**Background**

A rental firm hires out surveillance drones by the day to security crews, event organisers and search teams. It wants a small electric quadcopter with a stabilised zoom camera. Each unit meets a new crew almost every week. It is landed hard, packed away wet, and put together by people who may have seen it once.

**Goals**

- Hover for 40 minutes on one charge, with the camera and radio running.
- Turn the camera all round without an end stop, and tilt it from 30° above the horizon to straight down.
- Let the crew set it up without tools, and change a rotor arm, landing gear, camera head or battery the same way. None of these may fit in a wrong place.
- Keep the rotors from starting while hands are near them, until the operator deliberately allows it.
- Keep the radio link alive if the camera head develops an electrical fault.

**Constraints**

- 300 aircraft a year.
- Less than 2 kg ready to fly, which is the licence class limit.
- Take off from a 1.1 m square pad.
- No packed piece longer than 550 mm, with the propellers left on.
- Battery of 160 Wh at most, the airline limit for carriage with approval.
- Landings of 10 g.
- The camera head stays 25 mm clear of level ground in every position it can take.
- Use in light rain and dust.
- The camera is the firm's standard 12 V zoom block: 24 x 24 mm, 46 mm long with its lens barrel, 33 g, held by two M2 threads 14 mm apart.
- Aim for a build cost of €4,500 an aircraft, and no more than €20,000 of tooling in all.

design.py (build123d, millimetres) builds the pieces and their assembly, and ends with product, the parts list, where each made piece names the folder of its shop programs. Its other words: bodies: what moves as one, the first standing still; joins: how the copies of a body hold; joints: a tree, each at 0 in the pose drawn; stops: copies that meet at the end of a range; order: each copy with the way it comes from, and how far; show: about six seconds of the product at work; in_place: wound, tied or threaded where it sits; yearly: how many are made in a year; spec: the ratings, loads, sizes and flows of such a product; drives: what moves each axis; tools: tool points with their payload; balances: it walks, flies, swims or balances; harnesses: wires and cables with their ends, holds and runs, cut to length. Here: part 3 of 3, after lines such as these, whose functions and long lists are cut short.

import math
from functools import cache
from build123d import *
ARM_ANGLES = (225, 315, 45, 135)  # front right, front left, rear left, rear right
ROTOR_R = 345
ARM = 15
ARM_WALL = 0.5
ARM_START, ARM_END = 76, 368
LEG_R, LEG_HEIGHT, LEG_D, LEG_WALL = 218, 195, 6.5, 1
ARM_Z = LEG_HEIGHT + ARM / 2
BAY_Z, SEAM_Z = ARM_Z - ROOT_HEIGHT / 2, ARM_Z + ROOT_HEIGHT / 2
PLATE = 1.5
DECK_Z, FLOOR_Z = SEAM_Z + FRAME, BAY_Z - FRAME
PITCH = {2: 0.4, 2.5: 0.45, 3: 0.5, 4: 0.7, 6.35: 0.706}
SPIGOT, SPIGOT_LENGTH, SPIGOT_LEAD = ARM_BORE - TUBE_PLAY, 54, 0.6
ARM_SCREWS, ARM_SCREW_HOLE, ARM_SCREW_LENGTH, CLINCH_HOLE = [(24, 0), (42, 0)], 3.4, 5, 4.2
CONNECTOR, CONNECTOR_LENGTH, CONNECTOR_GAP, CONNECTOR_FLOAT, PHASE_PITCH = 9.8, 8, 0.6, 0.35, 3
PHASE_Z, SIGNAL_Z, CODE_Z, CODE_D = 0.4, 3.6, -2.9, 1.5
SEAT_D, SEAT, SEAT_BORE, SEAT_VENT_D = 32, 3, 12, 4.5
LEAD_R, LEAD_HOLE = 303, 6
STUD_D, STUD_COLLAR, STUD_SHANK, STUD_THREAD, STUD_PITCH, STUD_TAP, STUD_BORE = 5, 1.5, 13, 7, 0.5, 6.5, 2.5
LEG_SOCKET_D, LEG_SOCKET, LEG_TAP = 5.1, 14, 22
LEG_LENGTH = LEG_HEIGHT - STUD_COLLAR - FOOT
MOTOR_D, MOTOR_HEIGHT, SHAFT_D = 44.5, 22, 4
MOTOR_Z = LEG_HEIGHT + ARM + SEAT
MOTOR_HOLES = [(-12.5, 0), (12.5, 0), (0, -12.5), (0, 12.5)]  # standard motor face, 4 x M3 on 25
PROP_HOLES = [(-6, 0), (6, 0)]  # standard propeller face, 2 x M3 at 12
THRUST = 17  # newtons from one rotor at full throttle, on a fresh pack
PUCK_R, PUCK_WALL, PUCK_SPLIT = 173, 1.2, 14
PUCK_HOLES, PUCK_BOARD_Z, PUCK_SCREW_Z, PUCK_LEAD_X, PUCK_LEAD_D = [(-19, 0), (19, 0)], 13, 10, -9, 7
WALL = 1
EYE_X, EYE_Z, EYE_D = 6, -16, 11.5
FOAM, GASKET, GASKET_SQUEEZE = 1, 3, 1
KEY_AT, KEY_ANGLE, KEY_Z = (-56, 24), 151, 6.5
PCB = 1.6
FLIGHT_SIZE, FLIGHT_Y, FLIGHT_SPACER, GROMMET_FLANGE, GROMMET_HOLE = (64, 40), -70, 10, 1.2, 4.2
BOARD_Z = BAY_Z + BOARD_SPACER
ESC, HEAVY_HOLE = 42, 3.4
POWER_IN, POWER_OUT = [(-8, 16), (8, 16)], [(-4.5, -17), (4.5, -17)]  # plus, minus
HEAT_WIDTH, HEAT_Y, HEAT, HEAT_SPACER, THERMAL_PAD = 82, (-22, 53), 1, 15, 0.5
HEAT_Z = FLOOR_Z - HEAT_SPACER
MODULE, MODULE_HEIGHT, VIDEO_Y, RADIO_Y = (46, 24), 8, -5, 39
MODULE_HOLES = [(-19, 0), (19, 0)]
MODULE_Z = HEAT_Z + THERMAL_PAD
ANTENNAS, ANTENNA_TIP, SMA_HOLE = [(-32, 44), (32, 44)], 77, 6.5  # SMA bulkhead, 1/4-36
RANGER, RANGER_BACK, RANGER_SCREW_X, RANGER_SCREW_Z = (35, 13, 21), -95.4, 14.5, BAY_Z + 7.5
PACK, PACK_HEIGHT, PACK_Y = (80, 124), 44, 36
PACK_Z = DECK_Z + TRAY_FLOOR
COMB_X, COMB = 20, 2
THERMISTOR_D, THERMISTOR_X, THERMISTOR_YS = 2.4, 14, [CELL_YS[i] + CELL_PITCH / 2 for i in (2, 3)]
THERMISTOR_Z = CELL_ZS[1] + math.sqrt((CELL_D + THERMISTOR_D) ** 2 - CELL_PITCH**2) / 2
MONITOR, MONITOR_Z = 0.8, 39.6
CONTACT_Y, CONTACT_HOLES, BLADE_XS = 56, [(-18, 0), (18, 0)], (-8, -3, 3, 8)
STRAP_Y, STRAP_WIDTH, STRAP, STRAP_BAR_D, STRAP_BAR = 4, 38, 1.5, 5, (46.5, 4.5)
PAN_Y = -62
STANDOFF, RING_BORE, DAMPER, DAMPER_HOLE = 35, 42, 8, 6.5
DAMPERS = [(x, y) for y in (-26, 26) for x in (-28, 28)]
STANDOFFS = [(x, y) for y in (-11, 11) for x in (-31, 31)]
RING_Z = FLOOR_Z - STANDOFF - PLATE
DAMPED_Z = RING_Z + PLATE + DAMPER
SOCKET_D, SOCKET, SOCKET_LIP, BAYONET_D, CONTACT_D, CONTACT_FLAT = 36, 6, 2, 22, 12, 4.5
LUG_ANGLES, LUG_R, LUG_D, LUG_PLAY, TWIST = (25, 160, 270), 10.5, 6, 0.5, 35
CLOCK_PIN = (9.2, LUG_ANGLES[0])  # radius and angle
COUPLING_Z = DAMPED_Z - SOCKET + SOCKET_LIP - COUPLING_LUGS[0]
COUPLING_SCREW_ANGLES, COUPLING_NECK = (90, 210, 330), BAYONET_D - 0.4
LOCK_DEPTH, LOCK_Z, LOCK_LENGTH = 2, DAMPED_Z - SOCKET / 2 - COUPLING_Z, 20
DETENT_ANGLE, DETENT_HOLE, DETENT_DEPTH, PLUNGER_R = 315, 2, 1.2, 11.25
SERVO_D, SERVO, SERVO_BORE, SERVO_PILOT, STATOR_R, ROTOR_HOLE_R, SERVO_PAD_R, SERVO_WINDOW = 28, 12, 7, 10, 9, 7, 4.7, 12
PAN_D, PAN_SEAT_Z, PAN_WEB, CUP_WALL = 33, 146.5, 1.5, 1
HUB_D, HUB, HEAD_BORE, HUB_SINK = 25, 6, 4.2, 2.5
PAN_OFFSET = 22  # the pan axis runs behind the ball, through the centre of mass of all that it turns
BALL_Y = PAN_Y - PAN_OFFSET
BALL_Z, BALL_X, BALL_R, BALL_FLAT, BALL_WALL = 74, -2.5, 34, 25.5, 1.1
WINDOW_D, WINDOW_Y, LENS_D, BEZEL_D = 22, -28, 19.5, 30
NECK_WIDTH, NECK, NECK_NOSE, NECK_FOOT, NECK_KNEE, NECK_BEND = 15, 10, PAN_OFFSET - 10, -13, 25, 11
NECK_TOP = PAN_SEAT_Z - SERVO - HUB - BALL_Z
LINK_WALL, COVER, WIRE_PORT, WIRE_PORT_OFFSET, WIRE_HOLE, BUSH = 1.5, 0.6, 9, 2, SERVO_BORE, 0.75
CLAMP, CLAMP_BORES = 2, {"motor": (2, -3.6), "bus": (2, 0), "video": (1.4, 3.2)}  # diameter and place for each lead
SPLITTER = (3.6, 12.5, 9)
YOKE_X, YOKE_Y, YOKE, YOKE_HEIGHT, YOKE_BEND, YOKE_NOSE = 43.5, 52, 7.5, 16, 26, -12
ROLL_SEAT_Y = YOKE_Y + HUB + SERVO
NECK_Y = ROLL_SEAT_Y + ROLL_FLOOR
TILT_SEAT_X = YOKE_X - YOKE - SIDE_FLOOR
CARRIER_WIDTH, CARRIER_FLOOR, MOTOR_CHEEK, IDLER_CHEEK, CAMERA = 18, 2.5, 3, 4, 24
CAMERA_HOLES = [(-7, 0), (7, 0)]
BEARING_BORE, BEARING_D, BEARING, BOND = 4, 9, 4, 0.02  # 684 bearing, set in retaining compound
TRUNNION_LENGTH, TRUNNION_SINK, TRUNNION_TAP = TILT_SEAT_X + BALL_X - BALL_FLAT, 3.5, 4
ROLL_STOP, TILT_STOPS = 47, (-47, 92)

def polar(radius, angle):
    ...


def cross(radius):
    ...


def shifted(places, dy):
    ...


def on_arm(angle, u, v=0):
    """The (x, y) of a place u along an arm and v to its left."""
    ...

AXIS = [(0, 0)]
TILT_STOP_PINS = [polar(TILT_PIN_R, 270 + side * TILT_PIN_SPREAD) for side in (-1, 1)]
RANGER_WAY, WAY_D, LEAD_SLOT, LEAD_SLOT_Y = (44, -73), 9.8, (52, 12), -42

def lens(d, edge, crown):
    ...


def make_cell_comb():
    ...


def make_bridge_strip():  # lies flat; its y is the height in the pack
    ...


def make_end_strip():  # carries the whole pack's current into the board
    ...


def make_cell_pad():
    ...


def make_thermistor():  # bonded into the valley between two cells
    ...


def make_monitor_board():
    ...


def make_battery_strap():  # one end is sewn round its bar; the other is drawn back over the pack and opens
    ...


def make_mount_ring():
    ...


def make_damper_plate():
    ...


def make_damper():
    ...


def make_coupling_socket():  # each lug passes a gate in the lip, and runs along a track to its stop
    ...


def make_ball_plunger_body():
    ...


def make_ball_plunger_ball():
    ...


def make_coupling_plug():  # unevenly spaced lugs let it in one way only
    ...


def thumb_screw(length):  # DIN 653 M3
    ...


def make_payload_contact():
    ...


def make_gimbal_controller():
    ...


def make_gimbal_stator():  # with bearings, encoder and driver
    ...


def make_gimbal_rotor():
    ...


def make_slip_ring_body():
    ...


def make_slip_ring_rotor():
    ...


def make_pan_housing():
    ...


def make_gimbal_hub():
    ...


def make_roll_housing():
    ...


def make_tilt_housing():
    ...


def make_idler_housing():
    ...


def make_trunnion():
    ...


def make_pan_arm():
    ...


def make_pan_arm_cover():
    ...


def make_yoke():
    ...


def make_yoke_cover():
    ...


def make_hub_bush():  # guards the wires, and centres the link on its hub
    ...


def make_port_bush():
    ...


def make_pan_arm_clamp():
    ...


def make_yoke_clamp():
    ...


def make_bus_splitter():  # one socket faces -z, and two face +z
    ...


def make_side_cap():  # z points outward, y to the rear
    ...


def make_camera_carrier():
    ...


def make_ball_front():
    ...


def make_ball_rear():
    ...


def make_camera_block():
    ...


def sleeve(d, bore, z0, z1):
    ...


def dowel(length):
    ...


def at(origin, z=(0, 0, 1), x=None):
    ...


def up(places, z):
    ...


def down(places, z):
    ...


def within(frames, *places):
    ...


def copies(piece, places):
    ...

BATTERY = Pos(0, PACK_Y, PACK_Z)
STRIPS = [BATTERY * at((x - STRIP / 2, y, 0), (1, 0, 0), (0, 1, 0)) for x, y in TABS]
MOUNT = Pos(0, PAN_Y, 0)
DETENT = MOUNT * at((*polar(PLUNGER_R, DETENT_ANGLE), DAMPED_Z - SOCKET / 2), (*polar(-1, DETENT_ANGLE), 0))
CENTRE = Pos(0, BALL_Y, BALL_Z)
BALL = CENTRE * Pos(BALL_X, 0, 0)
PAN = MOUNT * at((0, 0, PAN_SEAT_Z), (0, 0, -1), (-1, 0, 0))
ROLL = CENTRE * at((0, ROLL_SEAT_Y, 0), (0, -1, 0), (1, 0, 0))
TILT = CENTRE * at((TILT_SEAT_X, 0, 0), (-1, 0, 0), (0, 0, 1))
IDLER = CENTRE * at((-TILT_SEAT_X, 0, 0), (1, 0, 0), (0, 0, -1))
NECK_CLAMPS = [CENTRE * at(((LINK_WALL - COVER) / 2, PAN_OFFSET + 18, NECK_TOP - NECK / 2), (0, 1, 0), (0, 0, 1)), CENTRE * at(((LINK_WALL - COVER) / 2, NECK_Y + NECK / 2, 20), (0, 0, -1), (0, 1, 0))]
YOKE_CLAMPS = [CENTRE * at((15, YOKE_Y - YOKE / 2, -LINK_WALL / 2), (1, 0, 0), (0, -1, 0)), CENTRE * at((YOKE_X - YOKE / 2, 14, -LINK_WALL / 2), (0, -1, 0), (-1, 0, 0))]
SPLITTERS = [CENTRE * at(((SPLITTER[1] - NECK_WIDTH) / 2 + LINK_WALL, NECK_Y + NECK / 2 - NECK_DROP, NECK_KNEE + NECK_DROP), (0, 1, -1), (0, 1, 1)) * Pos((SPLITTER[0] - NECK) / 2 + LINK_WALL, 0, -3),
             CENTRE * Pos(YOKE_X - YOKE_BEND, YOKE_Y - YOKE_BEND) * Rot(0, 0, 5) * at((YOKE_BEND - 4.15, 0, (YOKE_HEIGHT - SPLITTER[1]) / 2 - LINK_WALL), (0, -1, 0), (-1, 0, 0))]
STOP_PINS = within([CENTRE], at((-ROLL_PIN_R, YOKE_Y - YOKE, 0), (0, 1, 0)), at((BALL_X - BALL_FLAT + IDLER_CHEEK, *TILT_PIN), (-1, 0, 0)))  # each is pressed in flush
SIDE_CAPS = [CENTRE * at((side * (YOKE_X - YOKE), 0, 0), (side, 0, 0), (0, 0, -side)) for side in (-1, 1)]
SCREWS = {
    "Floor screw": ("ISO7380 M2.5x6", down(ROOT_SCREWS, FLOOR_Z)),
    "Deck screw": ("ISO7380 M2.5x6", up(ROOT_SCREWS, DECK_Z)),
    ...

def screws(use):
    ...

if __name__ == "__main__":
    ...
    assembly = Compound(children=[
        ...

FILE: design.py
        *copies(make_thermistor(), [BATTERY * at((THERMISTOR_X, y, THERMISTOR_Z), (1, 0, 0)) for y in THERMISTOR_YS]),  # Thermistor
        *copies(make_cell_comb(), [BATTERY * at((x - COMB / 2, 0, 0), (1, 0, 0), (0, 1, 0)) for x in (-COMB_X, COMB_X)]),  # Cell comb
        *copies(make_bridge_strip(), STRIPS[1:-1]),  # Bridge strip
        *copies(make_end_strip(), STRIPS[::6]),  # End strip
        BATTERY * Pos(0, 0, MONITOR_Z - FOAM) * make_cell_pad(),  # Cell pad-1
        BATTERY * Pos(0, 0, MONITOR_Z) * make_monitor_board(),  # Monitor board-1
        BATTERY * Pos(0, STRAP_Y, 0) * make_battery_strap(),  # Battery strap-1
        *copies(sleeve(5, 3, 0, STANDOFF), up(shifted(STANDOFFS, PAN_Y), RING_Z + PLATE)),  # Standoff
        MOUNT * Pos(0, 0, RING_Z) * make_mount_ring(),  # Mount ring-1
        *copies(make_damper(), up(shifted(DAMPERS, PAN_Y), DAMPED_Z - DAMPER / 2)),  # Damper
        MOUNT * Pos(0, 0, DAMPED_Z) * make_damper_plate(),  # Damper plate-1
        MOUNT * Pos(0, 0, DAMPED_Z) * make_payload_contact(),  # Payload contact-1
        MOUNT * Pos(0, 0, DAMPED_Z - SOCKET) * make_coupling_socket(),  # Coupling socket-1
        MOUNT * at((0, BAYONET_D / 2 - LOCK_DEPTH - 0.25 + LOCK_LENGTH, DAMPED_Z - SOCKET / 2), (0, 1, 0)) * thumb_screw(LOCK_LENGTH),  # Thumb screw-1
        DETENT * make_ball_plunger_body(),  # Plunger body-1
        DETENT * make_ball_plunger_ball(),  # Plunger ball-1
        MOUNT * Pos(0, 0, COUPLING_Z) * make_coupling_plug(),  # Coupling plug-1
        MOUNT * Pos(0, 0, COUPLING_Z) * make_gimbal_controller(),  # Gimbal controller-1
        MOUNT * Pos(*polar(*CLOCK_PIN), COUPLING_Z - 1.5) * dowel(6),  # Clocking pin-1
        MOUNT * Pos(0, 0, PAN_SEAT_Z) * make_pan_housing(),  # Pan housing-1
        MOUNT * Pos(0, 0, PAN_SEAT_Z + PAN_WEB) * make_slip_ring_body(),  # Slip ring body-1
        MOUNT * Pos(0, 0, PAN_SEAT_Z + PAN_WEB) * make_slip_ring_rotor(),  # Slip ring rotor-1
        *copies(make_gimbal_stator(), [PAN, ROLL, TILT]),  # Gimbal stator
        *copies(make_gimbal_rotor(), [PAN, ROLL, TILT * Rot(0, 0, 45)]),  # Gimbal rotor
        *copies(make_gimbal_hub(), within([PAN, ROLL * Rot(0, 0, 90)], *down(AXIS, SERVO + HUB))),  # Gimbal hub
        CENTRE * make_pan_arm(),  # Pan arm-1
        CENTRE * at((NECK_WIDTH / 2 - COVER, 0, 0), (1, 0, 0), (0, 1, 0)) * make_pan_arm_cover(),  # Pan arm cover-1
        *copies(make_hub_bush(), within([PAN, ROLL], Pos(0, 0, SERVO + 1))),  # Hub bush
        *copies(make_port_bush(), within([CENTRE], at((0, NECK_Y, WIRE_PORT_OFFSET), (0, 1, 0)), at((YOKE_X - YOKE, WIRE_PORT_OFFSET, 0), (1, 0, 0)))),  # Port bush
        *copies(make_pan_arm_clamp(), NECK_CLAMPS),  # Pan arm clamp
        *copies(make_yoke_clamp(), YOKE_CLAMPS),  # Yoke clamp
        *copies(make_bus_splitter(), SPLITTERS),  # Bus splitter
        *copies(dowel(10), STOP_PINS),  # Stop pin
        *copies(dowel(12), [CENTRE * at((-YOKE_X, y, z), (1, 0, 0)) for y, z in TILT_STOP_PINS]),  # Tilt stop
        ROLL * make_roll_housing(),  # Roll housing-1
        CENTRE * make_yoke(),  # Yoke-1
        CENTRE * Pos(0, 0, -YOKE_HEIGHT / 2 - COVER) * make_yoke_cover(),  # Yoke cover-1
        TILT * make_tilt_housing(),  # Tilt housing-1
        IDLER * make_idler_housing(),  # Idler housing-1
        IDLER * make_trunnion(),  # Trunnion-1
        IDLER * Pos(0, 0, TRUNNION_LENGTH) * sleeve(5.6, BEARING_BORE, 0, BEARING),  # Idler inner ring-1
        IDLER * Pos(0, 0, TRUNNION_LENGTH) * sleeve(BEARING_D, 5.7, 0, BEARING),  # Idler outer ring-1
        *copies(make_side_cap(), SIDE_CAPS),  # Side cap
        BALL * make_camera_carrier(),  # Camera carrier-1
        BALL * make_camera_block(),  # Camera block-1
        BALL * at((0, -23, 0), (0, -1, 0)) * lens(18, 0.6, 2.9),  # Camera lens-1
        BALL * make_ball_front(),  # Ball front-1
        BALL * make_ball_rear(),  # Ball rear-1
        BALL * at((0, WINDOW_Y, 0), (0, 1, 0)) * sleeve(WINDOW_D, 0, 0, 1),  # Window-1
        *screws("Floor screw"),  # Floor screw
        *screws("Deck screw"),  # Deck screw
        *screws("Plug carrier screw"),  # Plug carrier screw
        *screws("Motor bolt"),  # Motor bolt
        *screws("Motor screw"),  # Motor screw
        *screws("Propeller screw"),  # Propeller screw
        *screws("Leg screw"),  # Leg screw
        *screws("Saddle screw"),  # Saddle screw
        *screws("Puck screw"),  # Puck screw
        *screws("Hood screw"),  # Hood screw
        *screws("Tub screw"),  # Tub screw
        *screws("Flight spacer screw"),  # Flight spacer screw
        *screws("Power board screw"),  # Power board screw
        *screws("Stack screw"),  # Stack screw
        *screws("Heat spacer screw"),  # Heat spacer screw
        *screws("Heat plate screw"),  # Heat plate screw
        *screws("Module screw"),  # Module screw
        *screws("Bracket screw"),  # Bracket screw
        *screws("Rangefinder screw"),  # Rangefinder screw
        *screws("Contact screw"),  # Contact screw
        *screws("Battery screw"),  # Battery screw
        *screws("Standoff screw"),  # Standoff screw
        *screws("Ring screw"),  # Ring screw
        *screws("Socket screw"),  # Socket screw
        *screws("Coupling screw"),  # Coupling screw
        *screws("Pan motor screw"),  # Pan motor screw
        *screws("Slip ring screw"),  # Slip ring screw
        *screws("Hub screw"),  # Hub screw
        *screws("Pan arm screw"),  # Pan arm screw
        *screws("Roll housing screw"),  # Roll housing screw
        *screws("Roll motor screw"),  # Roll motor screw
        *screws("Yoke screw"),  # Yoke screw
        *screws("Tilt motor screw"),  # Tilt motor screw
        *screws("Carrier screw"),  # Carrier screw
        *screws("Trunnion screw"),  # Trunnion screw
        *screws("Cap screw"),  # Cap screw
        *screws("Camera screw"),  # Camera screw
        *screws("Shell screw"),  # Shell screw
    ])


# ---------------------------------------------------------------- the product
def each(name, *numbers):
    return [f"{name}-{i}" for i in numbers or range(1, len(SCREWS[name][1]) + 1)]


def four(name):
    return each(name, 1, 2, 3, 4)


def one(*names, number=1):
    return [f"{name}-{number}" for name in names]


def made(material, finish, *names, **more):
    return {name: {"folder": name.lower().replace(" ", "_"), "material": material, "finish": finish, **more} for name in names}


def bought(name, material, finish, grams, threads=(), **more):
    return {"bought": name, "material": material, "finish": finish, "grams": grams, **({"threads": threads} if threads else {}), **more}


def tapped(d, places, z0, z1, male=False, pitch=None):
    return [{"male": male, "d": d, "pitch": pitch or PITCH[d], "from": [x, y, z0], "to": [x, y, z1]} for x, y in places]


def spacer(d, length, grams):
    return bought(f"aluminium round spacer M{d} x {length:g}, threaded, outside 5", "aluminium", "aluminium", grams, tapped(d, AXIS, 0, length))


def put(names, way=(0, 0, 1), travel=30, **more):
    return {"put": [names] if isinstance(names, str) else names, "from": list(way), "travel": travel, **more}


def group(name, steps, way, travel, **more):
    return [{"group": name, "steps": steps}, put("@" + name, way, travel, **more)]


BELOW, FRONT, REAR, LEFT, RIGHT = (0, 0, -1), (0, -1, 0), (0, 1, 0), (-1, 0, 0), (1, 0, 0)
ARM_TUBES = ["Front arm-1", "Front arm-2", "Rear arm-1", "Rear arm-2"]
PROPELLERS = ["Anticlockwise propeller-1", "Clockwise propeller-1", "Anticlockwise propeller-2", "Clockwise propeller-2"]
PACK_STRIPS = ["End strip-1", *each("Bridge strip", 1, 2, 3, 4, 5), "End strip-2"]
GREY, CARBON, BLACK = "#4a4d4c paint", "#2c2d2f paint", "#151517 paint"
AL, STRONG_AL, SHEET = "aluminium 6061-T6", "aluminium 7075-T6", "aluminium 5052-H32"
MOTOR = "brushless outrunner motor 4006, 250 KV, 18N24P, 0.46 ohm, 25.2 V 11 A, shaft 4"
GIMBAL_MOTOR = "hollow-shaft brushless gimbal motor 28 x 12 with encoder and CAN driver, 12 V 3 W, 0.04 N m"
RANGEFINDER = "laser rangefinder module 35 x 21 x 13, 5 V 0.4 W, UART"
CAMERA_BLOCK = "zoom camera block 1080p with inertial sensor, 12 V 2.5 W, CAN and 100BASE-T1"
SLIP_RING = "capsule slip ring 6.5 mm, 6 ways: 2 A supply, twisted pairs for CAN and 100BASE-T1"
PLUNGER = "ball plunger M4 x 9, slot, steel, 4 to 9 N"

def root_steps(i):
    return group(f"root {i}", [{"put": one("Root block", number=i)}, put(each("Clinch nut", 2 * i - 1, 2 * i)), put(f"Arm socket-{i}"),
                               put(each("Coding peg", 4 * i - 1, 4 * i), (*polar(1, ARM_ANGLES[i - 1]), 0))], (0, 0, 1), 30)


def arm_steps(i):
    angle, pair = ARM_ANGLES[i - 1], (2 * i - 1, 2 * i)
    outward, inward = (*polar(1, angle), 0), (*polar(-1, angle), 0)
    motor = one("Motor base", "Motor stator", "Motor windings", "Motor bell", "Motor magnet ring", "Motor circlip", number=i) + each("Motor bearing", *pair)
    steps = [{"put": [ARM_TUBES[i - 1]]}, put(f"Lead grommet-{i}"), put(f"Leg stud-{i}", BELOW), put(f"Leg screw-{i}")]
    if i <= 2:
        ahead = angle + (90 if i == 1 else -90)
        steps.append(put(f"Saddle sleeve-{i}", (*polar(1, ahead), 0)))
        steps += group(f"puck {i}", [{"put": [f"Puck base-{i}"]}, put(f"Satellite receiver-{i}"), put(f"Puck lid-{i}"), put(each("Puck screw", *pair), BELOW)], (0, 0, 1), 30)
        steps += [put(f"Saddle screw-{i}", (*polar(1, ahead), 0)), put(f"Saddle nut-{i}", (*polar(-1, ahead), 0))]
    steps += group(f"plug {i}", [{"put": [f"Plug carrier-{i}"]}, put(f"Arm plug-{i}"), put(each("Coding peg", 4 * i - 3, 4 * i - 2), inward)], inward, 80)
    steps += [put(f"Plug carrier screw-{i}", BELOW), put(f"Motor backing-{i}", outward, 50), put(f"End plug-{i}", outward), put(f"Motor seat-{i}"), put(motor),
              put(each("Motor bolt", *pair) + each("Motor screw", *pair), BELOW)]
    return [*group(f"arm {i}", steps, outward, 70), put(each("Arm screw", *pair), BELOW, 10),
            *group(f"leg {i}", [{"put": [f"Leg-{i}"]}, put(f"Foot-{i}", BELOW)], BELOW, 30)]


FRAME_STEPS = [
    {"put": ["Bottom plate-1"]}, put(each("Slot guard", 2, 3)), *[step for i in (1, 2, 3, 4) for step in root_steps(i)], put(each("Floor screw"), BELOW),
    put(four("Stack spacer") + four("Power spacer")), put("Speed controller-1"), put("Power board-1"), put(each("Stack screw") + each("Power board screw")),
    put(four("Stack nut") + four("Power board nut"), BELOW),
    *group("rangefinder", [{"put": ["Sensor bracket-1"]}, put(["Rangefinder-1", *each("Rangefinder lens", 1, 2)], FRONT), put(each("Rangefinder screw"), REAR)], (0, 0, 1), 30),
    put(each("Bracket screw")), put(each("Bracket nut", 1, 2), BELOW),
    put(four("Heat spacer") + four("Standoff"), BELOW), put(each("Heat spacer screw") + each("Standoff screw")),
    *group("belly", [{"put": ["Heat plate-1"]}, put(each("Antenna jack", 1, 2)), put(each("Jack nut", 1, 2), BELOW), put(each("Thermal pad", 1, 2)), put(one("Video encoder", "Radio")),
                     put(each("Module screw"), BELOW)], BELOW, 40), put(each("Heat plate screw"), BELOW), put("Heat fins-1", BELOW),
    *group("deck", [{"put": ["Deck-1"]}, put("Deck contact-1", BELOW), put(each("Contact screw")), put("Key socket-1"), put("Key nut-1", BELOW), put(four("Flight spacer")),
                    put(each("Flight spacer screw"), BELOW), put([*each("Hole guard", 1, 2, 3), "Slot guard-1"])], (0, 0, 1), 40), put(each("Deck screw")),
    *group("flight controller", [{"put": ["Flight board-1"]}, put(four("Flight grommet"))], (0, 0, 1), 30), put(four("Flight board screw")),
    put("Tray gasket-1"), put("Battery tray-1"), put("Contact gasket-1"),
    *group("tub", [{"put": ["Tub-1"]}, put(each("Tub insert", *range(1, 7)))], BELOW, 70), put(each("Tub screw", 3, 4, 5, 6)),
    put("Hood gasket-1"), *group("hood", [{"put": ["Hood-1"]}, put(each("Hood insert", 1, 2), BELOW)], (0, 0, 1), 50), put(each("Hood screw"), BELOW), put(each("Tub screw", 1, 2)),
    *group("mount", [{"put": ["Damper plate-1"]}, put("Coupling socket-1", BELOW), put(each("Socket screw")), put("Payload contact-1"),
                     put(one("Plunger body", "Plunger ball"), (*polar(1, DETENT_ANGLE), 0)), put(four("Damper"), BELOW), put("Mount ring-1", BELOW)], BELOW, 30), put(each("Ring screw"), BELOW),
]
BALL_STEPS = [
    {"put": ["Camera carrier-1"]}, put("Stop pin-2", LEFT), put(one("Gimbal stator", "Gimbal rotor", number=3), RIGHT), {"put": each("Carrier screw"), "path": [[-12, 0, 0], [0, 40, 0]]},
    put(one("Idler inner ring", "Idler outer ring"), LEFT), put(one("Camera block", "Camera lens")), put(each("Camera screw"), BELOW),
    *group("ball front", [{"put": ["Ball front-1"]}, put("Window-1", REAR, 40)], FRONT, 40), put("Ball rear-1", REAR, 40), put(each("Shell screw"), REAR, 45),
    put("Trunnion-1", LEFT), put("Idler housing-1", LEFT), put("Tilt housing-1", RIGHT),
]
PAYLOAD_STEPS = [
    {"put": ["Pan housing-1"]}, put(one("Gimbal stator", "Gimbal rotor"), BELOW), put(each("Pan motor screw")), put(one("Slip ring body", "Slip ring rotor")), put(each("Slip ring screw")),
    put("Gimbal hub-1", BELOW), put(each("Hub screw", 1, 2), BELOW), put("Hub bush-1", BELOW), put("Pan arm-1", BELOW), put(each("Pan arm screw"), BELOW), put("Port bush-1", FRONT),
    *group("roll drive", [{"put": ["Roll housing-1"]}, put(one("Gimbal stator", "Gimbal rotor", number=2), FRONT), put(each("Roll housing screw"), REAR), put("Gimbal hub-2", FRONT),
                          put(each("Hub screw", 3, 4), FRONT)], FRONT, 30), put(each("Roll motor screw"), REAR),
    put("Hub bush-2", FRONT), *group("yoke", [{"put": ["Yoke-1"]}, put("Stop pin-1", REAR)], FRONT, 30), put(each("Yoke screw"), FRONT), put("Port bush-2", LEFT),
    put([*each("Pan arm clamp", 1, 2), "Bus splitter-1"], RIGHT), put(each("Yoke clamp", 1, 2), BELOW), *group("splitter with its lead", [{"put": ["Bus splitter-2"]}], BELOW, 30),
    *group("ball", BALL_STEPS, FRONT, 60), put(each("Tilt motor screw"), RIGHT), put(each("Tilt stop", 1, 2), LEFT), put(each("Trunnion screw"), LEFT),
    *group("coupling", [{"put": ["Coupling plug-1"]}, put("Clocking pin-1", BELOW), put("Gimbal controller-1", BELOW)], (0, 0, 1), 20),
    *[put(f"Coupling screw-{i}", (*polar(1, a), 0)) for i, a in enumerate(COUPLING_SCREW_ANGLES, 1)],
    put("Pan arm cover-1", RIGHT), put("Yoke cover-1", BELOW), put("Side cap-1", LEFT), put("Side cap-2", RIGHT), put(each("Cap screw", 1, 2), LEFT), put(each("Cap screw", 3, 4), RIGHT),
]
CELL_STEPS = [step for i in range(1, 13) for step in group(f"cell {i}", [{"put": [f"Cell-{i}"]}, put(f"Cell ring-{i}", RIGHT if i % 2 else LEFT)], (0, 0, 1), 30)]
BATTERY_STEPS = [
    {"put": ["Battery base-1"]}, put("Pack socket-1"), *CELL_STEPS[:12], put(each("Cell comb", 1, 2)), *CELL_STEPS[12:],
    put(PACK_STRIPS[::2], LEFT), put(PACK_STRIPS[1::2], RIGHT), put(each("Thermistor", 1, 2)), put("Cell pad-1"), put("Monitor board-1"),
    *group("battery case", [{"put": ["Battery case-1"]}, put(four("Battery insert"), BELOW)], (0, 0, 1), 50), put(each("Battery screw"), BELOW),
]


# Pack rail: 6S2P, 21.6 V. It gives 7.5 A in a hover, 16 A at the rotors' rated torque, and 43 A at full throttle on a fresh pack, which then sags to 22.4 V
#   (4400 rpm, 0.4 N m and 10.5 A a motor). Cells, fuses and blades bear 60 A, the AWG10 leads 51 A, and both boards are proved at 43 A.
# 5 V, 0.5 A, from the power board behind a 1.5 A fuse: the flight board, which feeds each satellite receiver and the rangefinder through a 0.25 A limiter of its own.
# 12 V, 1.7 A (2.4 A at the gimbal's peak torque), from the power board: encoder and radio take 0.7 A behind a 1.5 A fuse;
#   the payload takes 1 A (1.75 A at peak) through a limiter of 1.85 A, so that a fault in it leaves the radio on.
# Each rotor: one channel of the speed controller, three phases through its arm's connector. Each gimbal motor: its own driver and encoder, on 12 V and CAN.
# Stop: without the safety key all four motor signals are held low; once airborne, the flight board holds that gate open until it has landed.
#   In flight the monitor board opens only on a short circuit; it reports heat and flat cells, and the flight board throttles back and lands.
def end(copy, by, place, out, row, **more):
    return {"on": copy, "by": by, "at": list(place), "out": list(Vector(out).normalized()), "row": list(row), **more}


def socket(board, ref, out=None, **more):
    return {"board": f"{board} board-1", "ref": ref, **({"out": list(Vector(out).normalized())} if out else {}), **more}


def taped(place, along, on="Deck-1", after="Flight board screw-1"):
    return {"by": "tape", "on": on, "at": list(place), "along": list(along), "after": after}


def cores(nets, size, amps=0, ends=("a", "b"), first=(1, 1)):
    """Wires from pin to pin in turn; the supply's carry amps."""
    colours, rows = iter(("yellow", "blue", "white", "green")), []
    for k, net in enumerate(nets.split()):
        supply = "red" if "+" in net or net == "VMOT" else "black" if net in ("GND", "PACK-", *PHASES.split()) else None
        rows.append([net, f"{ends[0]}.{first[0] + k}", f"{ends[1]}.{first[1] + k}", f"{size} {supply or next(colours)}", amps if supply else 0.02])
    return rows


def lead(name, after, a, b, way, wires, cover=None, **holds):
    """A harness without branches; way holds its free lengths, holds and the places where it is led."""
    via = ["a", *[list(step) if isinstance(step, (tuple, Vector)) else step for step in way], "b"]
    return {"name": name, "after": after, "ends": {"a": a, "b": b}, "holds": holds, "runs": [{"via": via, "cover": cover} if cover else via], "wires": wires}


PHASES, VIDEO_PAIR = "U V W", "VIDEO_P VIDEO_N"
LABELLED = "a label on lead and socket"
FINE, SIGNAL, HEAVY, ABOVE = "AWG32 silicone", "AWG28 PTFE", "AWG10 silicone", (0, 0, 1)


def arm_harnesses(i):
    angle = ARM_ANGLES[i - 1]
    outward, sideways = Vector(*polar(1, angle)), Vector(*polar(1, angle + 90))
    sx, sy, joint = math.copysign(1, outward.X), math.copysign(1, outward.Y), ARM_START + SPIGOT_LENGTH

    def spot(u, v, z):
        return *on_arm(angle, u, v), ARM_Z + z

    def tails(side, z, pitch):
        return end(f"Arm {'plug' if side > 0 else 'socket'}-{i}", "solder", spot(joint + side * CONNECTOR_LENGTH + CONNECTOR_GAP * (side > 0), 0, z), outward * side, sideways, pitch=pitch)

    pads = end("Speed controller-1", "solder", (sx * 19, sy * 6.5, BOARD_Z + PCB), (sx, 0, 0.7), (0, sx, 0), pitch=PHASE_PITCH)
    motor = end(f"Motor base-{i}", "solder", spot(ROTOR_R - SEAT_D / 2, 0, MOTOR_Z + 2.3 - ARM_Z), -outward, sideways, pitch=2.2, after=f"Motor bolt-{2 * i}")
    harnesses = [
        lead(f"Phases {i}", "Stack nut-1", pads, tails(-1, PHASE_Z, PHASE_PITCH), [112, spot(52, 0, 0.5), spot(80, 0, 0.5)], cores(PHASES, "AWG18 PTFE", 8.6)),
        lead(f"Motor lead {i}", f"Arm plug-{i}", tails(1, PHASE_Z, PHASE_PITCH), motor,
             [170, spot(PUCK_R, 3, -4.5), *[spot(LEG_R + u, 4.8, -3) for u in (-12, 12)], spot(LEAD_R - 14, 0, -3), "grommet", 36, spot(LEAD_R + 7, 0, 18), spot(LEAD_R + 18, 0, 13.5)],
             cores(PHASES, "AWG18 PTFE", 8.6), grommet={"by": f"Lead grommet-{i}", "at": list(spot(LEAD_R, 0, (ARM - ARM_WALL) / 2)), "along": list(ABOVE)}),
    ]
    if i <= 2:
        bus = cores(f"+5V_J{4 + i} CANH CANL GND", SIGNAL, 0.1)
        receiver = end(f"Satellite receiver-{i}", "lead", spot(PUCK_R + PUCK_LEAD_X, 0, PUCK_BOARD_Z), BELOW, sideways, pitch=1)
        harnesses += [
            lead(f"Satellite bus {i}", "Flight board screw-1", socket("Flight", f"J{4 + i}", keyed="either arm's lead may go in either socket"), tails(-1, SIGNAL_Z, 1.5),
                 [96, (sx * 42, -60, 225), spot(64, 0, 15), spot(66, 0, 7), spot(76, 0, 4)], bus, "twisted"),
            lead(f"Satellite lead {i}", f"Arm plug-{i}", tails(1, SIGNAL_Z, 1.5), receiver,  # long enough to solder to the plug outside the tube
                 [114, spot(PUCK_R - 10, -5, 4), spot(PUCK_R + 26, -5, 3.5), spot(PUCK_R + 31, 0, 3.5), spot(PUCK_R + 26, 4.5, 3.5), spot(PUCK_R - 3, 1, 3), spot(PUCK_R + PUCK_LEAD_X, 0, 7.5)],
                 bus, "twisted"),
        ]
    return harnesses


def battery_harnesses():
    y, harnesses = PACK_Y + CONTACT_Y, []
    for name, x, pack_ref, pack_nets, ref, nets in (("plus", BLADE_XS[0], "J8", "PACK+", "J1", "BAT+"), ("minus", BLADE_XS[3], "J9", "PACK-", "J2", "GND"), ("data", 0, "J10", "SCL SDA", "J3", "SCL SDA")):
        size, pitch = HEAVY if x else SIGNAL, BLADE_XS[2] - BLADE_XS[1]
        harnesses += [
            lead(f"Pack {name}", "Monitor board-1", socket("Monitor", pack_ref, BELOW), end("Pack socket-1", "solder", (x, y, PACK_Z + WALL + 9), ABOVE, RIGHT, pitch=pitch), [29.5], cores(pack_nets, size, 43)),
            lead(f"Battery {name}", "Deck screw-1", socket("Power", ref, (0, 1, 1)), end("Deck contact-1", "solder", (x, y - 4, SEAM_Z - 4), FRONT, RIGHT, pitch=pitch), [16 if x else 15], cores(nets, size, 43)),
        ]
    for name, (x, _), ref, net in zip(("plus", "minus"), POWER_OUT, ("J4", "J5"), ("VMOT", "GND")):
        harnesses.append(lead(f"Motors {name}", "Stack nut-1", socket("Power", ref, (0, -1, 0.8)), end("Speed controller-1", "solder", (x, 17, BOARD_Z + PCB), (0, 1, 0.8), RIGHT), [23], cores(net, HEAVY, 42)))
    for i, (y, nets) in enumerate(zip(THERMISTOR_YS, ("TS1 GND", "TS2 VC5X")), 1):
        bead = end(f"Thermistor-{i}", "lead", (THERMISTOR_X, PACK_Y + y, PACK_Z + THERMISTOR_Z), LEFT, REAR, pitch=0.8)
        harnesses.append(lead(f"Thermistor lead {i}", "Monitor board-1", socket("Monitor", f"RT{i}", BELOW), bead, [17], cores(nets, FINE, 0.02)))
    return harnesses


def body_harnesses():
    z, front, rear, flown = MODULE_Z + MODULE_HEIGHT / 2, VIDEO_Y - MODULE[1] / 2, VIDEO_Y + MODULE[1] / 2, "Flight board screw-1"
    contact = DAMPED_Z + PLATE + 1
    return [
        lead("Flight supply", "Stack nut-1", socket("Power", "J6"), socket("Flight", "J2", after=flown), [42, (-10, 21, 207), "tape", 56, (-6.4, -27, 206), (-6.4, -40, 213), (-6.4, -41, 223)],
             cores("+5V SCL SDA VOLTS AMPS GND", SIGNAL, 0.5), tape=taped((-8, -6, BOARD_Z + 5.9), FRONT, "Speed controller-1", "Stack nut-1")),
        lead("Motor signals", flown, end("Speed controller-1", "JST GH 5", (0, -ESC / 2, BOARD_Z + PCB + 2.1), FRONT, RIGHT), socket("Flight", "J4"), [47, (7, -32, 204), (14, -40, 212), (14, -41, 223)],
             cores("M1 M2 M3 M4 GND", SIGNAL, 0.05)),
        lead("Key lead", flown, end("Key socket-1", "solder", (*KEY_AT, DECK_Z - 6), BELOW, RIGHT, pitch=2.5), socket("Flight", "J1"), [42, (-52, 17, 201), "tape", 58, (-20, -31, 207), (-16.2, -40, 213), (-16.2, -41, 223)],
             cores("KEY KEY_FEED", SIGNAL), tape=taped((-36, -8, SEAM_Z - 0.8), (0.6, -0.8, 0))),
        lead("Telemetry", flown, end("Video encoder-1", "JST GH 3", (6, front, z), FRONT, RIGHT), socket("Flight", "J3"), [65, (5, -31, 187), (3, -35, 198), (4, -40, 212), (4, -41, 223)],
             cores("LINK_TX LINK_RX GND", SIGNAL, 0.02)),
        lead("Rangefinder lead", "Bracket nut-1", end("Rangefinder-1", "JST GH 4", (0, RANGER_BACK, RANGER_SCREW_Z - 1), REAR, RIGHT), socket("Flight", "J7", after=flown, keyed=LABELLED),
             [80, (10, -84, 201), (34, -80, 203), (*RANGER_WAY, SEAM_Z), (*RANGER_WAY, 221)], cores("+5V_J7 RANGE_TX RANGE_RX GND", SIGNAL, 0.1)),
        {"name": "Video and payload supply", "after": "Heat plate screw-1",
         "ends": {"a": socket("Power", "J7"), "video": end("Video encoder-1", "JST GH 4", (14, rear, z), REAR, RIGHT), "payload": end("Payload contact-1", "JST GH 4", (2.3, PAN_Y, contact), ABOVE, REAR, keyed=LABELLED)},
         "holds": {"tape": taped((31, -34, FLOOR_Z - 1.2), FRONT, "Bottom plate-1", "Heat plate screw-1")},
         "runs": [["a", 31, [14, 25, 195], [14, 20, 186], "video"], ["a", 76, [18, 25, 196], [22, 19, 190], "tape", 92, [24, -48, 187], [21, -68, 181], [12, -80, 184], [4, -72, 186], "payload"]],
         "wires": cores("+12V +12V GND GND", SIGNAL, 0.35, ("a", "video")) + cores("+PAY +PAY GND GND", "AWG26 PTFE", 0.5, ("a", "payload"), (5, 1))},
        lead("Radio lead", "Module screw-1", end("Video encoder-1", "JST GH 6", (-16, rear, z), REAR, RIGHT, keyed=LABELLED), end("Radio-1", "JST GH 6", (2, RADIO_Y - MODULE[1] / 2, z), FRONT, RIGHT), [25],
             cores("+12V GND TX_P TX_N RX_P RX_N", SIGNAL, 0.45), "twisted"),
        {**lead("Payload lead", "Heat plate screw-1", end("Video encoder-1", "JST SH 4", (-10, front, z), FRONT, RIGHT), end("Payload contact-1", "JST SH 4", (-2.8, PAN_Y, contact), ABOVE, REAR),
                [110, (-18, -40, 181), (-23, -68, 181), (-13, -81, 184), (-3.5, -73, 186), (-2.8, PAN_Y, 178)], []),
         "cables": [{"kind": "2x0.05 twisted pair", "d": 1.3, "from": "a", "to": "b", "cores": [[net, str(pin), str(pin), colour, 0.02] for pin, (net, colour) in enumerate(pair, first)]}
                    for first, pair in ((1, (("CANH", "yellow"), ("CANL", "blue"))), (3, (("VIDEO_P", "white"), ("VIDEO_N", "green"))))]},
        *[{**lead(f"Antenna lead {i}", "Module screw-1", end("Radio-1", "U.FL", (math.copysign(17, x), RADIO_Y - 9, MODULE_Z + MODULE_HEIGHT), ABOVE, REAR, exit=[math.copysign(1, x), 0, 0]),
                  end(f"Antenna jack-{i}", "lead", (x, y - 3, HEAT_Z + 9), FRONT, RIGHT), [20], []), "cables": [{"kind": "coax", "d": 1.13, "from": "a", "to": "b"}]} for i, (x, y) in enumerate(ANTENNAS, 1)],
    ]


def gimbal_harnesses():
    """Supply and CAN run as one twisted lead from splitter to splitter, where the roll and tilt motors' own leads plug in. The video pair is twisted by itself."""
    def spot(x, y, z):
        return [x, BALL_Y + y, BALL_Z + z]

    def head(x, y, z):
        return [x, PAN_Y + y, PAN_SEAT_Z + z]

    def bus(amps, ends=("a", "b")):
        return cores("+PAY GND", "AWG28 silicone", amps, ends) + cores("CANH CANL", FINE, ends=ends, first=(3, 3))

    def clamped(bore, *names):
        clamps = dict(zip(("neck", "nape", "bow", "cheek"), zip(each("Pan arm clamp", 1, 2) + each("Yoke clamp", 1, 2), NECK_CLAMPS + YOKE_CLAMPS)))
        return {name: {"by": copy, "at": list((place * Pos(0, CLAMP_BORES[bore][1], CLAMP / 2)).position), "along": list(place.z_axis.direction)}
                for name, (copy, place) in clamps.items() if name in names}

    def splitter(i, side, y):
        place = SPLITTERS[i - 1]
        return end(f"Bus splitter-{i}", "JST SH 4", (place * Pos(0, y, side * SPLITTER[2] / 2)).position, place.z_axis.direction * side, place.y_axis.direction, keyed="all three sockets are alike")

    duct_z, duct_y, back, side, laid = NECK_TOP - NECK / 2, NECK_Y + NECK / 2, YOKE_Y - YOKE / 2, YOKE_X - YOKE / 2, "Trunnion screw-1"
    board, coil, cheek, camera = COUPLING_Z - 1 - PAN_SEAT_Z, PAN_WEB + 5.5, BALL_X + BALL_FLAT - MOTOR_CHEEK, dict(after="Camera screw-1", fitted_in_place=True)
    return [
        {"name": "Gimbal head", "after": "Slip ring screw-1",
         "ends": {"control": end("Gimbal controller-1", "solder", head(8, -2, board), (0, -1, -1), RIGHT, pitch=1.27),
                  "ring": end("Slip ring body-1", "lead", head(0, 0.8, PAN_WEB + 1), ABOVE, RIGHT, pitch=1),
                  "pan": end("Gimbal stator-1", "lead", head(0, SERVO_PAD_R, 0), ABOVE, RIGHT, pitch=1)},
         "holds": {"fork": {"at": head(-6, 5, coil), "along": list(LEFT)}},
         "runs": [{"via": ["control", 36, head(3, -8, coil + 0.5), head(-6, -7, coil), head(-10, 0, coil), "fork"], "cover": "twisted"}, ["fork", 11, "ring"], ["fork", 11, "pan"]],
         "wires": bus(0.71, ("control", "ring")) + bus(0.25, ("control", "pan"))},
        lead("Video head", "Slip ring screw-1", end("Gimbal controller-1", "solder", head(-3, 9, board), (1, 0, -1), REAR, pitch=1.27),
             end("Slip ring body-1", "lead", head(0, -1.5, PAN_WEB + 1), ABOVE, RIGHT, pitch=0.8), [46, head(6, 8, coil), head(10, 0, coil - 1), head(6, -8, coil - 2), head(-2, -7, coil - 2)],
             cores(VIDEO_PAIR, FINE), "twisted"),
        lead("Pan bus", laid, end("Slip ring rotor-1", "lead", head(0, -0.7, PAN_WEB - 12), BELOW, RIGHT, pitch=0.9), splitter(1, -1, 0),
             [32, spot(-0.8, PAN_OFFSET, NECK_TOP - 2), spot(-0.5, PAN_OFFSET + 7, duct_z - 1), "neck", 18], bus(0.71), "twisted", **clamped("bus", "neck")),
        lead("Roll motor lead", laid, splitter(1, 1, -3.1), end("Gimbal stator-2", "lead", spot(0, ROLL_SEAT_Y, SERVO_PAD_R), REAR, RIGHT, pitch=1),
             [19, "nape", 22, spot(-3, duct_y + 0.5, 8)], bus(0.25), "twisted", **clamped("motor", "nape")),
        lead("Roll bus", laid, splitter(1, 1, 3.1) | {"fitted_in_place": True}, splitter(2, -1, 0) | {"after": "Bus splitter-2"},
             [20, "nape", 65, spot(0, duct_y + 2, 6), spot(-0.8, NECK_Y, 0.5), spot(0, YOKE_Y, 0.8), spot(6, back - 0.5, 3.3), "bow", 30, spot(29, 45, -0.5)], bus(0.46), "twisted", **clamped("bus", "nape", "bow")),
        lead("Tilt motor lead", laid, splitter(2, 1, -3.1), end("Gimbal stator-3", "lead", spot(TILT_SEAT_X, SERVO_PAD_R, 0), RIGHT, ABOVE, pitch=1),
             [8, "cheek", 14, spot(side + 0.5, 7, 2.5)], bus(0.25), "twisted", **clamped("motor", "cheek")),
        lead("Tilt bus", laid, splitter(2, 1, 3.1), end("Camera block-1", "JST SH 4", spot(BALL_X + 14.5, 14, 2), FRONT, ABOVE, **camera),
             [8.5, "cheek", 51, spot(side + 0.5, 6, -1), spot(TILT_SEAT_X, 0, 0.8), spot(cheek, 0, 0.8)], bus(0.21), "twisted", **clamped("bus", "cheek")),
        lead("Video links", laid, end("Slip ring rotor-1", "lead", head(0, 1, PAN_WEB - 12), BELOW, RIGHT, pitch=0.8), end("Camera block-1", "JST SH 2", spot(BALL_X + 14.5, 14, -3), FRONT, ABOVE, **camera),
             [31, spot(1.2, PAN_OFFSET + 0.5, NECK_TOP - 2), spot(3, PAN_OFFSET + 7, duct_z - 1), "neck", 55, (SPLITTERS[0] * Pos(3.5, 3.4, 0)).position, "nape",
              64, spot(3.5, duct_y + 1.5, 6), spot(1.2, NECK_Y, -0.3), spot(0, YOKE_Y, -1.2), spot(6, back - 0.5, -3.8), "bow", 55, spot(33, 41.5, -5.5), (SPLITTERS[1] * Pos(0, 7.25, 0)).position, "cheek",
              49, spot(side + 0.5, 6, -4), spot(TILT_SEAT_X, 0.5, -1.2), spot(cheek, 0.5, -1.2)], cores(VIDEO_PAIR, FINE), "twisted", **clamped("video", "neck", "nape", "bow", "cheek")),
    ]


HARNESSES = [*battery_harnesses(), *[harness for i in (1, 2, 3, 4) for harness in arm_harnesses(i)], *body_harnesses(), *gimbal_harnesses()]

product = {
    "name": "Quadcopter surveillance drone with gimbal camera",
    "yearly": 300,
    "pieces": {
        **made("phenolic laminate", "#2c2d2f plastic", "Mount ring", "Damper plate"),
        **made("carbon fibre", "#2c2d2f plastic", "Front arm", "Rear arm", "Bottom plate", "Deck"),
        **made(STRONG_AL, CARBON, "Leg", threads=tapped(STUD_D, AXIS, LEG_LENGTH - LEG_SOCKET, LEG_LENGTH - LEG_TAP, pitch=STUD_PITCH)),
        **made(STRONG_AL, "black anodised", "Motor backing"),
        **made(AL, "black anodised", "Root block", "Coupling socket", "Coupling plug", "Pan housing", "Gimbal hub", "Pan arm", "Roll housing", "Yoke", "Tilt housing", "Idler housing",
               "Camera carrier", "Motor seat"),
        **made(AL, "grey anodised", "Propeller cap"),
        **made("alloy steel 42CrMo4", "blackened steel", "Leg stud", threads=tapped(STUD_D, AXIS, -STUD_COLLAR - STUD_SHANK, -STUD_COLLAR - STUD_SHANK - STUD_THREAD, male=True, pitch=STUD_PITCH)),
        **made("stainless steel 303", "stainless steel", "Trunnion"),
        **made(SHEET, "black anodised", "Heat plate", "Heat fins", "Sensor bracket", "Pan arm cover", "Yoke cover"),
        **made("copper", "copper", "Bridge strip", "End strip"),
        **made("PA12", GREY, "Hood", "Tub", "Puck lid"),
        **made("PA12", CARBON, "Puck base"),
        **made("PA12", BLACK, "Ball front", "Ball rear", "Side cap"),
        **made("PA12", "#303133 plastic", "End plug", "Plug carrier", "Battery tray", "Battery base", "Battery case", "Hole guard", "Slot guard"),
        **made("PA6", "white plastic", "Hub bush", "Port bush"),
        **made("foam", "black foam", "Hood gasket", "Tray gasket", "Contact gasket", "Cell pad"),
        **made("rubber EPDM", "black rubber", "Foot", "Cell comb", "Pan arm clamp", "Yoke clamp"),
        **made("FR4", "green", "Flight board", "Power board", "Monitor board"),
        "Motor base": bought(MOTOR, "aluminium 7075", "black anodised", 8, tapped(3, MOTOR_HOLES, 0, 4)),
        "Motor stator": bought(MOTOR, "silicon steel", "blackened steel", 20),
        "Motor windings": bought(MOTOR, "copper", "copper", 16),
        "Motor bearing": bought(MOTOR, "bearing steel", "steel", 1),
        "Motor bell": bought(MOTOR, "aluminium 7075", "black anodised", 8, tapped(3, PROP_HOLES, MOTOR_HEIGHT, MOTOR_HEIGHT - 5)),
        "Motor magnet ring": bought(MOTOR, "steel", BLACK, 14),
        "Motor circlip": bought(MOTOR, "spring steel", "blackened steel", 0.1),
        "Anticlockwise propeller": bought("carbon propeller 17 x 5.8 CCW", "carbon fibre", "#5d5d5b plastic", 26.5),
        "Clockwise propeller": bought("carbon propeller 17 x 5.8 CW", "carbon fibre", "#5d5d5b plastic", 26.5),
        "Arm socket": bought("blind-mate socket with coding bores, 3 x 20 A and 4 signal contacts", "PBT", "black plastic", 1.6),
        "Arm plug": bought("blind-mate plug with coding bores, 3 x 20 A and 4 signal contacts", "PBT", "black plastic", 1.6),
        "Coding peg": bought("coding and guide peg 1.5 x 14 for the blind-mate pair", "stainless steel", "stainless steel", 0.16),
        "Clinch nut": {"bought": "CLINCH M3"},
        "Arm screw": bought("knurled thumb screw DIN 653 M3 x 5 with nylon locking patch", "aluminium 7075", "black anodised", 0.87, tapped(3, AXIS, 0, -ARM_SCREW_LENGTH, male=True)),
        "Lead grommet": bought("rubber grommet for a 6 mm hole, 6 x 3.5, 0.5 mm panel", "rubber", "black rubber", 0.1),
        "Flight grommet": bought("silicone anti-vibration grommet 6.5 x 4.6, bore 3, for a 4.2 mm hole", "silicone", "blue rubber", 0.1),
        "Flight board screw": bought("shoulder screw 3 x 4, M2.5 x 4", "stainless steel", "stainless steel", 0.7, tapped(2.5, AXIS, 0, -4, male=True)),
        "Damper": bought("silicone gimbal damping ball, 8 mm, for 6.5 mm holes", "silicone", "black rubber", 1),
        "Thermal pad": bought("silicone thermal pad 30 x 22 x 0.6", "silicone", "grey rubber", 1),
        "Satellite receiver": bought("GNSS receiver with 25 mm patch and compass, terminated CAN, 5 V 0.4 W", "FR4", "beige plastic", 13),
        "Speed controller": bought("four-channel brushless speed controller, 4 x 30 A, 25.2 V, 30.5 mm holes", "FR4", "black plastic", 16),
        "Video encoder": bought("video encoder module with Ethernet, UART and CAN, 12 V 3 W", "aluminium", "aluminium", 16, tapped(2.5, MODULE_HOLES, -THERMAL_PAD, 5)),
        "Radio": bought("2.4 GHz 2 x 2 data radio module, AES-128, 12 V 5 W", "aluminium", "aluminium", 16, tapped(2.5, MODULE_HOLES, -THERMAL_PAD, 5)),
        "Antenna jack": bought("SMA right-angle bulkhead jack", "brass", "gold", 3.5, tapped(6.35, AXIS, 0, -9, male=True)),
        "Jack nut": bought("SMA panel nut 1/4-36", "brass", "gold", 0.4, tapped(6.35, AXIS, 0, 2)),
        "Antenna": bought("2.4 GHz sleeve dipole antenna, SMA, 98 mm", "TPE", "black plastic", 5, tapped(6.35, AXIS, 0, -5)),
        "Rangefinder": bought(RANGEFINDER, "PC", "black plastic", 5, [{"male": False, "d": 2, "pitch": PITCH[2], "from": [x, 0, RANGER_SCREW_Z - SEAM_Z - EYE_Z],
                                                                      "to": [x, -5, RANGER_SCREW_Z - SEAM_Z - EYE_Z]} for x in (-RANGER_SCREW_X, RANGER_SCREW_X)]),
        "Rangefinder lens": bought(RANGEFINDER, "glass", "#1a1f1c glass", 0.3),
        "Key socket": bought("safety key socket, 2 poles, panel thread M6 x 0.5", "PBT", "black plastic", 1.5, tapped(6, AXIS, 0, -6, male=True, pitch=0.5)),
        "Key nut": bought("panel nut M6 x 0.5", "brass", "nickel", 0.4, tapped(6, AXIS, 0, 2, pitch=0.5)),
        "Safety key": bought("safety key, 3.5 mm shorting plug", "PBT", "#222224 plastic", 1.8),
        "Deck contact": bought("battery blade header, 2 x 60 A and 2 signal contacts", "PBT", "black plastic", 6, tapped(2.5, CONTACT_HOLES, 0, -6)),
        "Pack socket": bought("battery blade socket, 2 x 60 A and 2 signal contacts", "PBT", "black plastic", 3),
        "Cell": bought("high-drain lithium-ion cell 18650, flat top, 3.6 V 3.0 Ah, 30 A", "steel", "green plastic", 47),
        "Cell ring": bought("self-adhesive fish-paper insulating ring 17.6 x 10 x 0.3", "card", "green card", 0.05),
        "Thermistor": bought("NTC thermistor 10k, epoxy bead 2.4 x 6 with leads", "epoxy", "black plastic", 0.06),
        "Battery strap": bought("hook-and-loop webbing strap 38 mm with buckle", "fabric", "#1d1d1f fabric", 8),
        "Payload contact": bought("spring-pin contact block with locating flat, 6 ways, 2 A", "PBT", "black plastic", 0.8),
        "Thumb screw": bought("knurled thumb screw DIN 653 M3 x 20 with nylon locking patch", "stainless steel", "blackened steel", 3.2, tapped(3, AXIS, 0, -LOCK_LENGTH, male=True)),
        "Plunger body": bought(PLUNGER, "mild steel", "blackened steel", 0.67, tapped(4, AXIS, -9, 0, male=True)),
        "Plunger ball": bought(PLUNGER, "hardened steel", "hardened steel", 0.064),
        **{name: {"bought": f"ISO2338 2x{length}"} for name, length in (("Clocking pin", 6), ("Stop pin", 10), ("Tilt stop", 12))},
        "Bus splitter": bought("CAN bus splitter board with three JST SH 4 headers", "FR4", "beige plastic", 0.6),
        "Gimbal controller": bought("gimbal controller module 24 mm with contact pads, 12 V 0.5 W", "FR4", "green plastic", 3),
        "Slip ring body": bought(SLIP_RING, "PBT", "black plastic", 1.2),
        "Slip ring rotor": bought(SLIP_RING, "brass", "gold", 0.4),
        "Gimbal stator": bought(GIMBAL_MOTOR, "aluminium", "black anodised", 14, tapped(2, cross(STATOR_R), 0, 3.6)),
        "Gimbal rotor": bought(GIMBAL_MOTOR, "aluminium", "black anodised", 9, tapped(2, cross(ROTOR_HOLE_R), SERVO, SERVO - 3.6)),
        "Idler inner ring": {"bought": "BEARING 684"},
        "Idler outer ring": {"bought": "BEARING 684"},
        "Camera block": bought(CAMERA_BLOCK, "aluminium", "black plastic", 32, tapped(2, CAMERA_HOLES, -CAMERA / 2, 4.5 - CAMERA / 2)),
        "Camera lens": bought(CAMERA_BLOCK, "glass", "#27478f plastic", 1),
        "Window": bought("coated glass window 22 x 1", "glass", "#33549c glass", 1),
        "Flight spacer": spacer(2.5, FLIGHT_SPACER, 0.4),
        "Heat spacer": spacer(2.5, HEAT_SPACER, 0.6),
        "Standoff": spacer(3, STANDOFF, 1.3),
        "Stack spacer": bought("aluminium round spacer M3 x 3, plain, outside 6", "aluminium", "aluminium", 0.16),
        "Saddle sleeve": bought("aluminium round spacer M2.5 x 15, plain, outside 4", "aluminium", "aluminium", 0.28),
        "Power spacer": bought("aluminium round spacer M2.5 x 3, plain, outside 5", "aluminium", "aluminium", 0.11),
        **{name: {"bought": "ISO10511 M2.5"} for name in ("Saddle nut", "Power board nut", "Bracket nut")},
        "Stack nut": {"bought": "ISO10511 M3"},
        **{name: {"bought": "INSERT M2.5x4"} for name in ("Hood insert", "Tub insert")},
        "Battery insert": {"bought": "INSERT M2x3"},
        **{use: {"bought": size, "finish": "stainless steel"} for use, (size, _) in SCREWS.items()},
    },
    "bodies": {
        "airframe": ["Bottom plate-1"],
        **{f"rotor {i}": [*one("Motor bell", "Motor magnet ring", "Motor circlip", "Propeller cap", number=i), PROPELLERS[i - 1], *each("Propeller screw", 2 * i - 1, 2 * i)] for i in (1, 2, 3, 4)},
        "pan link": [*one("Gimbal rotor", "Slip ring rotor", "Gimbal hub", "Pan arm", "Pan arm cover", "Roll housing"), "Gimbal stator-2", *each("Hub screw", 1, 2), *each("Pan arm screw"),
                     *each("Roll housing screw"), *each("Roll motor screw"), *each("Pan arm clamp", 1, 2), *one("Hub bush", "Port bush", "Bus splitter")],
        "roll link": [*one("Gimbal rotor", "Gimbal hub", "Hub bush", "Port bush", "Bus splitter", number=2), *one("Yoke", "Yoke cover", "Tilt housing", "Idler housing", "Trunnion", "Idler inner ring", "Trunnion screw"), "Gimbal stator-3",
                      *each("Side cap", 1, 2), *each("Hub screw", 3, 4), *each("Yoke screw"), *each("Tilt motor screw"), *each("Cap screw"), *each("Yoke clamp", 1, 2), "Stop pin-1", *each("Tilt stop", 1, 2)],
        "camera ball": ["Gimbal rotor-3", *one("Camera carrier", "Idler outer ring", "Camera block", "Camera lens", "Ball front", "Ball rear", "Window"), *each("Carrier screw"),
                        *each("Camera screw"), *each("Shell screw"), "Stop pin-2"],
    },
    "joins": [
        *[join for i, arm in enumerate(ARM_TUBES, 1) for join in (
            [f"Arm socket-{i}", f"Root block-{i}", "glue"], [f"End plug-{i}", arm, "glue"], [f"Motor backing-{i}", arm, "glue"], [f"Foot-{i}", f"Leg-{i}", "glue"],
            *[[name, f"Root block-{i}", "press"] for name in each("Clinch nut", 2 * i - 1, 2 * i)],
            *[[f"Coding peg-{4 * i - k}", f"Arm {'plug' if k > 1 else 'socket'}-{i}", "press"] for k in range(4)])],
        *[[pin, "Yoke-1", "press"] for pin in ("Stop pin-1", *each("Tilt stop", 1, 2))], ["Stop pin-2", "Camera carrier-1", "press"], ["Clocking pin-1", "Coupling plug-1", "press"],
        *[[guard, "Deck-1", "glue"] for guard in (*each("Hole guard", 1, 2, 3), "Slot guard-1")], *[[guard, "Bottom plate-1", "glue"] for guard in each("Slot guard", 2, 3)],
        ["Heat fins-1", "Heat plate-1", "glue"],
        ["Bus splitter-1", "Pan arm-1", "glue"], ["Bus splitter-2", "Yoke-1", "glue"],
        *[[f"Cell ring-{i}", f"Cell-{i}", "glue"] for i in range(1, 13)], *[[f"Thermistor-{i}", f"Cell-{i + k}", "glue"] for i in (1, 2) for k in (8, 9)],
        *[[name, "Hood-1", "press"] for name in each("Hood insert", 1, 2)],  # all inserts are knurled, and pressed in hot
        *[[name, "Tub-1", "press"] for name in each("Tub insert", *range(1, 7))],
        *[[name, "Battery case-1", "press"] for name in four("Battery insert")],
        *[[strip, f"Cell-{column + row}", "weld"] for k, strip in enumerate(PACK_STRIPS) for column in (k, k + 1) if 1 <= column <= 6 for row in (0, 6)],
        *[[strip, "Monitor board-1", "solder"] for strip in PACK_STRIPS],
        *[[f"Cell-{i}", comb, "glue"] for i in range(1, 13) for comb in each("Cell comb", 1, 2)],
        *[[f"Cell-{i}", "Battery base-1", "glue"] for i in range(1, 7)],
        *[[f"{link} clamp-{i}", f"{link}-1", "glue"] for link in ("Pan arm", "Yoke") for i in (1, 2)],
        *[[f"Hub bush-{i}", f"Gimbal hub-{i}", "glue"] for i in (1, 2)], ["Port bush-1", "Pan arm-1", "glue"], ["Port bush-2", "Yoke-1", "glue"],
        *[[pad, "Heat plate-1", "glue"] for pad in each("Thermal pad", 1, 2)],  # by their own tack, until the modules' screws press them
        ["Cell pad-1", "Monitor board-1", "glue"], ["Hood gasket-1", "Deck-1", "glue"], ["Tray gasket-1", "Deck-1", "glue"], ["Contact gasket-1", "Battery tray-1", "glue"],  # self-adhesive foam
        ["Safety key-1", "Key socket-1", "press"],  # the socket's spring contacts grip it, and two fingers pull it
        ["Pack socket-1", "Battery base-1", "glue"], ["Payload contact-1", "Damper plate-1", "glue"], ["Gimbal controller-1", "Coupling plug-1", "glue"],
        ["Pan arm cover-1", "Pan arm-1", "glue"], ["Yoke cover-1", "Yoke-1", "glue"],  # transfer tape, which peels to change a wire
        *[[half, "Camera carrier-1", "glue"] for half in one("Ball front", "Ball rear")],  # a bed of peelable sealant; the shell screws hold them
        ["Window-1", "Ball front-1", "glue"],
        ["Camera lens-1", "Camera block-1", "glue"],  # the camera comes with its lens fitted
        ["Idler outer ring-1", "Camera carrier-1", "glue"], ["Idler inner ring-1", "Trunnion-1", "glue"],  # retaining compound, which cures once the yoke's screws are tight
    ],

    "joints": [
        *[{"name": f"rotor {i}", "type": "hinge", "on": "airframe", "moves": f"rotor {i}", "at": [*polar(ROTOR_R, a), MOTOR_Z], "axis": [0, 0, 1]} for i, a in enumerate(ARM_ANGLES, 1)],
        {"name": "pan", "type": "hinge", "on": "airframe", "moves": "pan link", "at": [0, PAN_Y, PAN_SEAT_Z - SERVO / 2], "axis": [0, 0, 1]},
        {"name": "roll", "type": "hinge", "on": "pan link", "moves": "roll link", "at": [0, BALL_Y + ROLL_SEAT_Y - SERVO / 2, BALL_Z], "axis": [0, 1, 0], "range": [-ROLL_STOP, ROLL_STOP]},
        {"name": "tilt", "type": "hinge", "on": "roll link", "moves": "camera ball", "at": [TILT_SEAT_X - SERVO / 2, BALL_Y, BALL_Z], "axis": [1, 0, 0], "range": list(TILT_STOPS)},
    ],
    "stops": [*[{"joint": "roll", "at": angle, "between": ["Stop pin-1", "Roll housing-1"]} for angle in (-ROLL_STOP, ROLL_STOP)],
              *[{"joint": "tilt", "at": angle, "between": ["Stop pin-2", f"Tilt stop-{i}"]} for i, angle in enumerate(TILT_STOPS, 1)]],
    "drives": [
        *[{"joint": f"rotor {i}", "by": [f"Motor base-{i}", f"Motor bell-{i}"], "rated": 0.2, "peak": 0.4, "speed": 26400} for i in (1, 2, 3, 4)],  # 4400 rpm with this propeller
        *[{"joint": joint, "by": one("Gimbal stator", "Gimbal rotor", number=i), "rated": 0.04, "peak": 0.08, "speed": 120} for i, joint in enumerate(("pan", "roll", "tilt"), 1)],
    ],
    "tools": [{"on": "Camera block-1", "at": [BALL_X, BALL_Y + WINDOW_Y, BALL_Z], "payload_kg": 0}],
    "balances": True,
    "harnesses": HARNESSES,
    "order": [
        *FRAME_STEPS,
        *group("payload", PAYLOAD_STEPS, BELOW, 20, turn={"at": [0, PAN_Y, COUPLING_Z], "axis": [0, 0, 1], "angle": -TWIST}), put("Thumb screw-1", REAR, 20),
        put(each("Antenna", 1, 2), BELOW, 20),
        *[step for i in (1, 2, 3, 4) for step in arm_steps(i)],
        put(PROPELLERS), put(four("Propeller cap")), put(each("Propeller screw")),
        *group("battery", BATTERY_STEPS, (0, 0, 1), 60), {"put": ["Battery strap-1"], "in_place": "threaded"}, put("Safety key-1", (*polar(1, KEY_ANGLE), 0), 15),
    ],
    "show": [{"move": {**{f"rotor {i}": turns * 360 * (1 if i % 2 else -1) for i in (1, 2, 3, 4)}, "pan": pan, "roll": roll, "tilt": tilt}, "seconds": 1.5, "steady": True}
             for turns, pan, roll, tilt in ((3, 60, 0, 45), (6, -120, 25, 90), (9, -40, -25, -20), (12, 0, 0, 0))],
    "spec": {"grams": 1995,
             "volts": 21.6, "watts": 162, "run_hours": 0.67,
             "loads": [{"on": "Motor base-1", "newtons": THRUST, "way": list(ABOVE), "at": [*polar(ROTOR_R, ARM_ANGLES[0]), MOTOR_Z]},
                       {"on": "Camera block-1", "newtons": 27, "way": list(BELOW), "at": [BALL_X, BALL_Y, BALL_Z]}]},  # the payload in a landing of 10 g
}
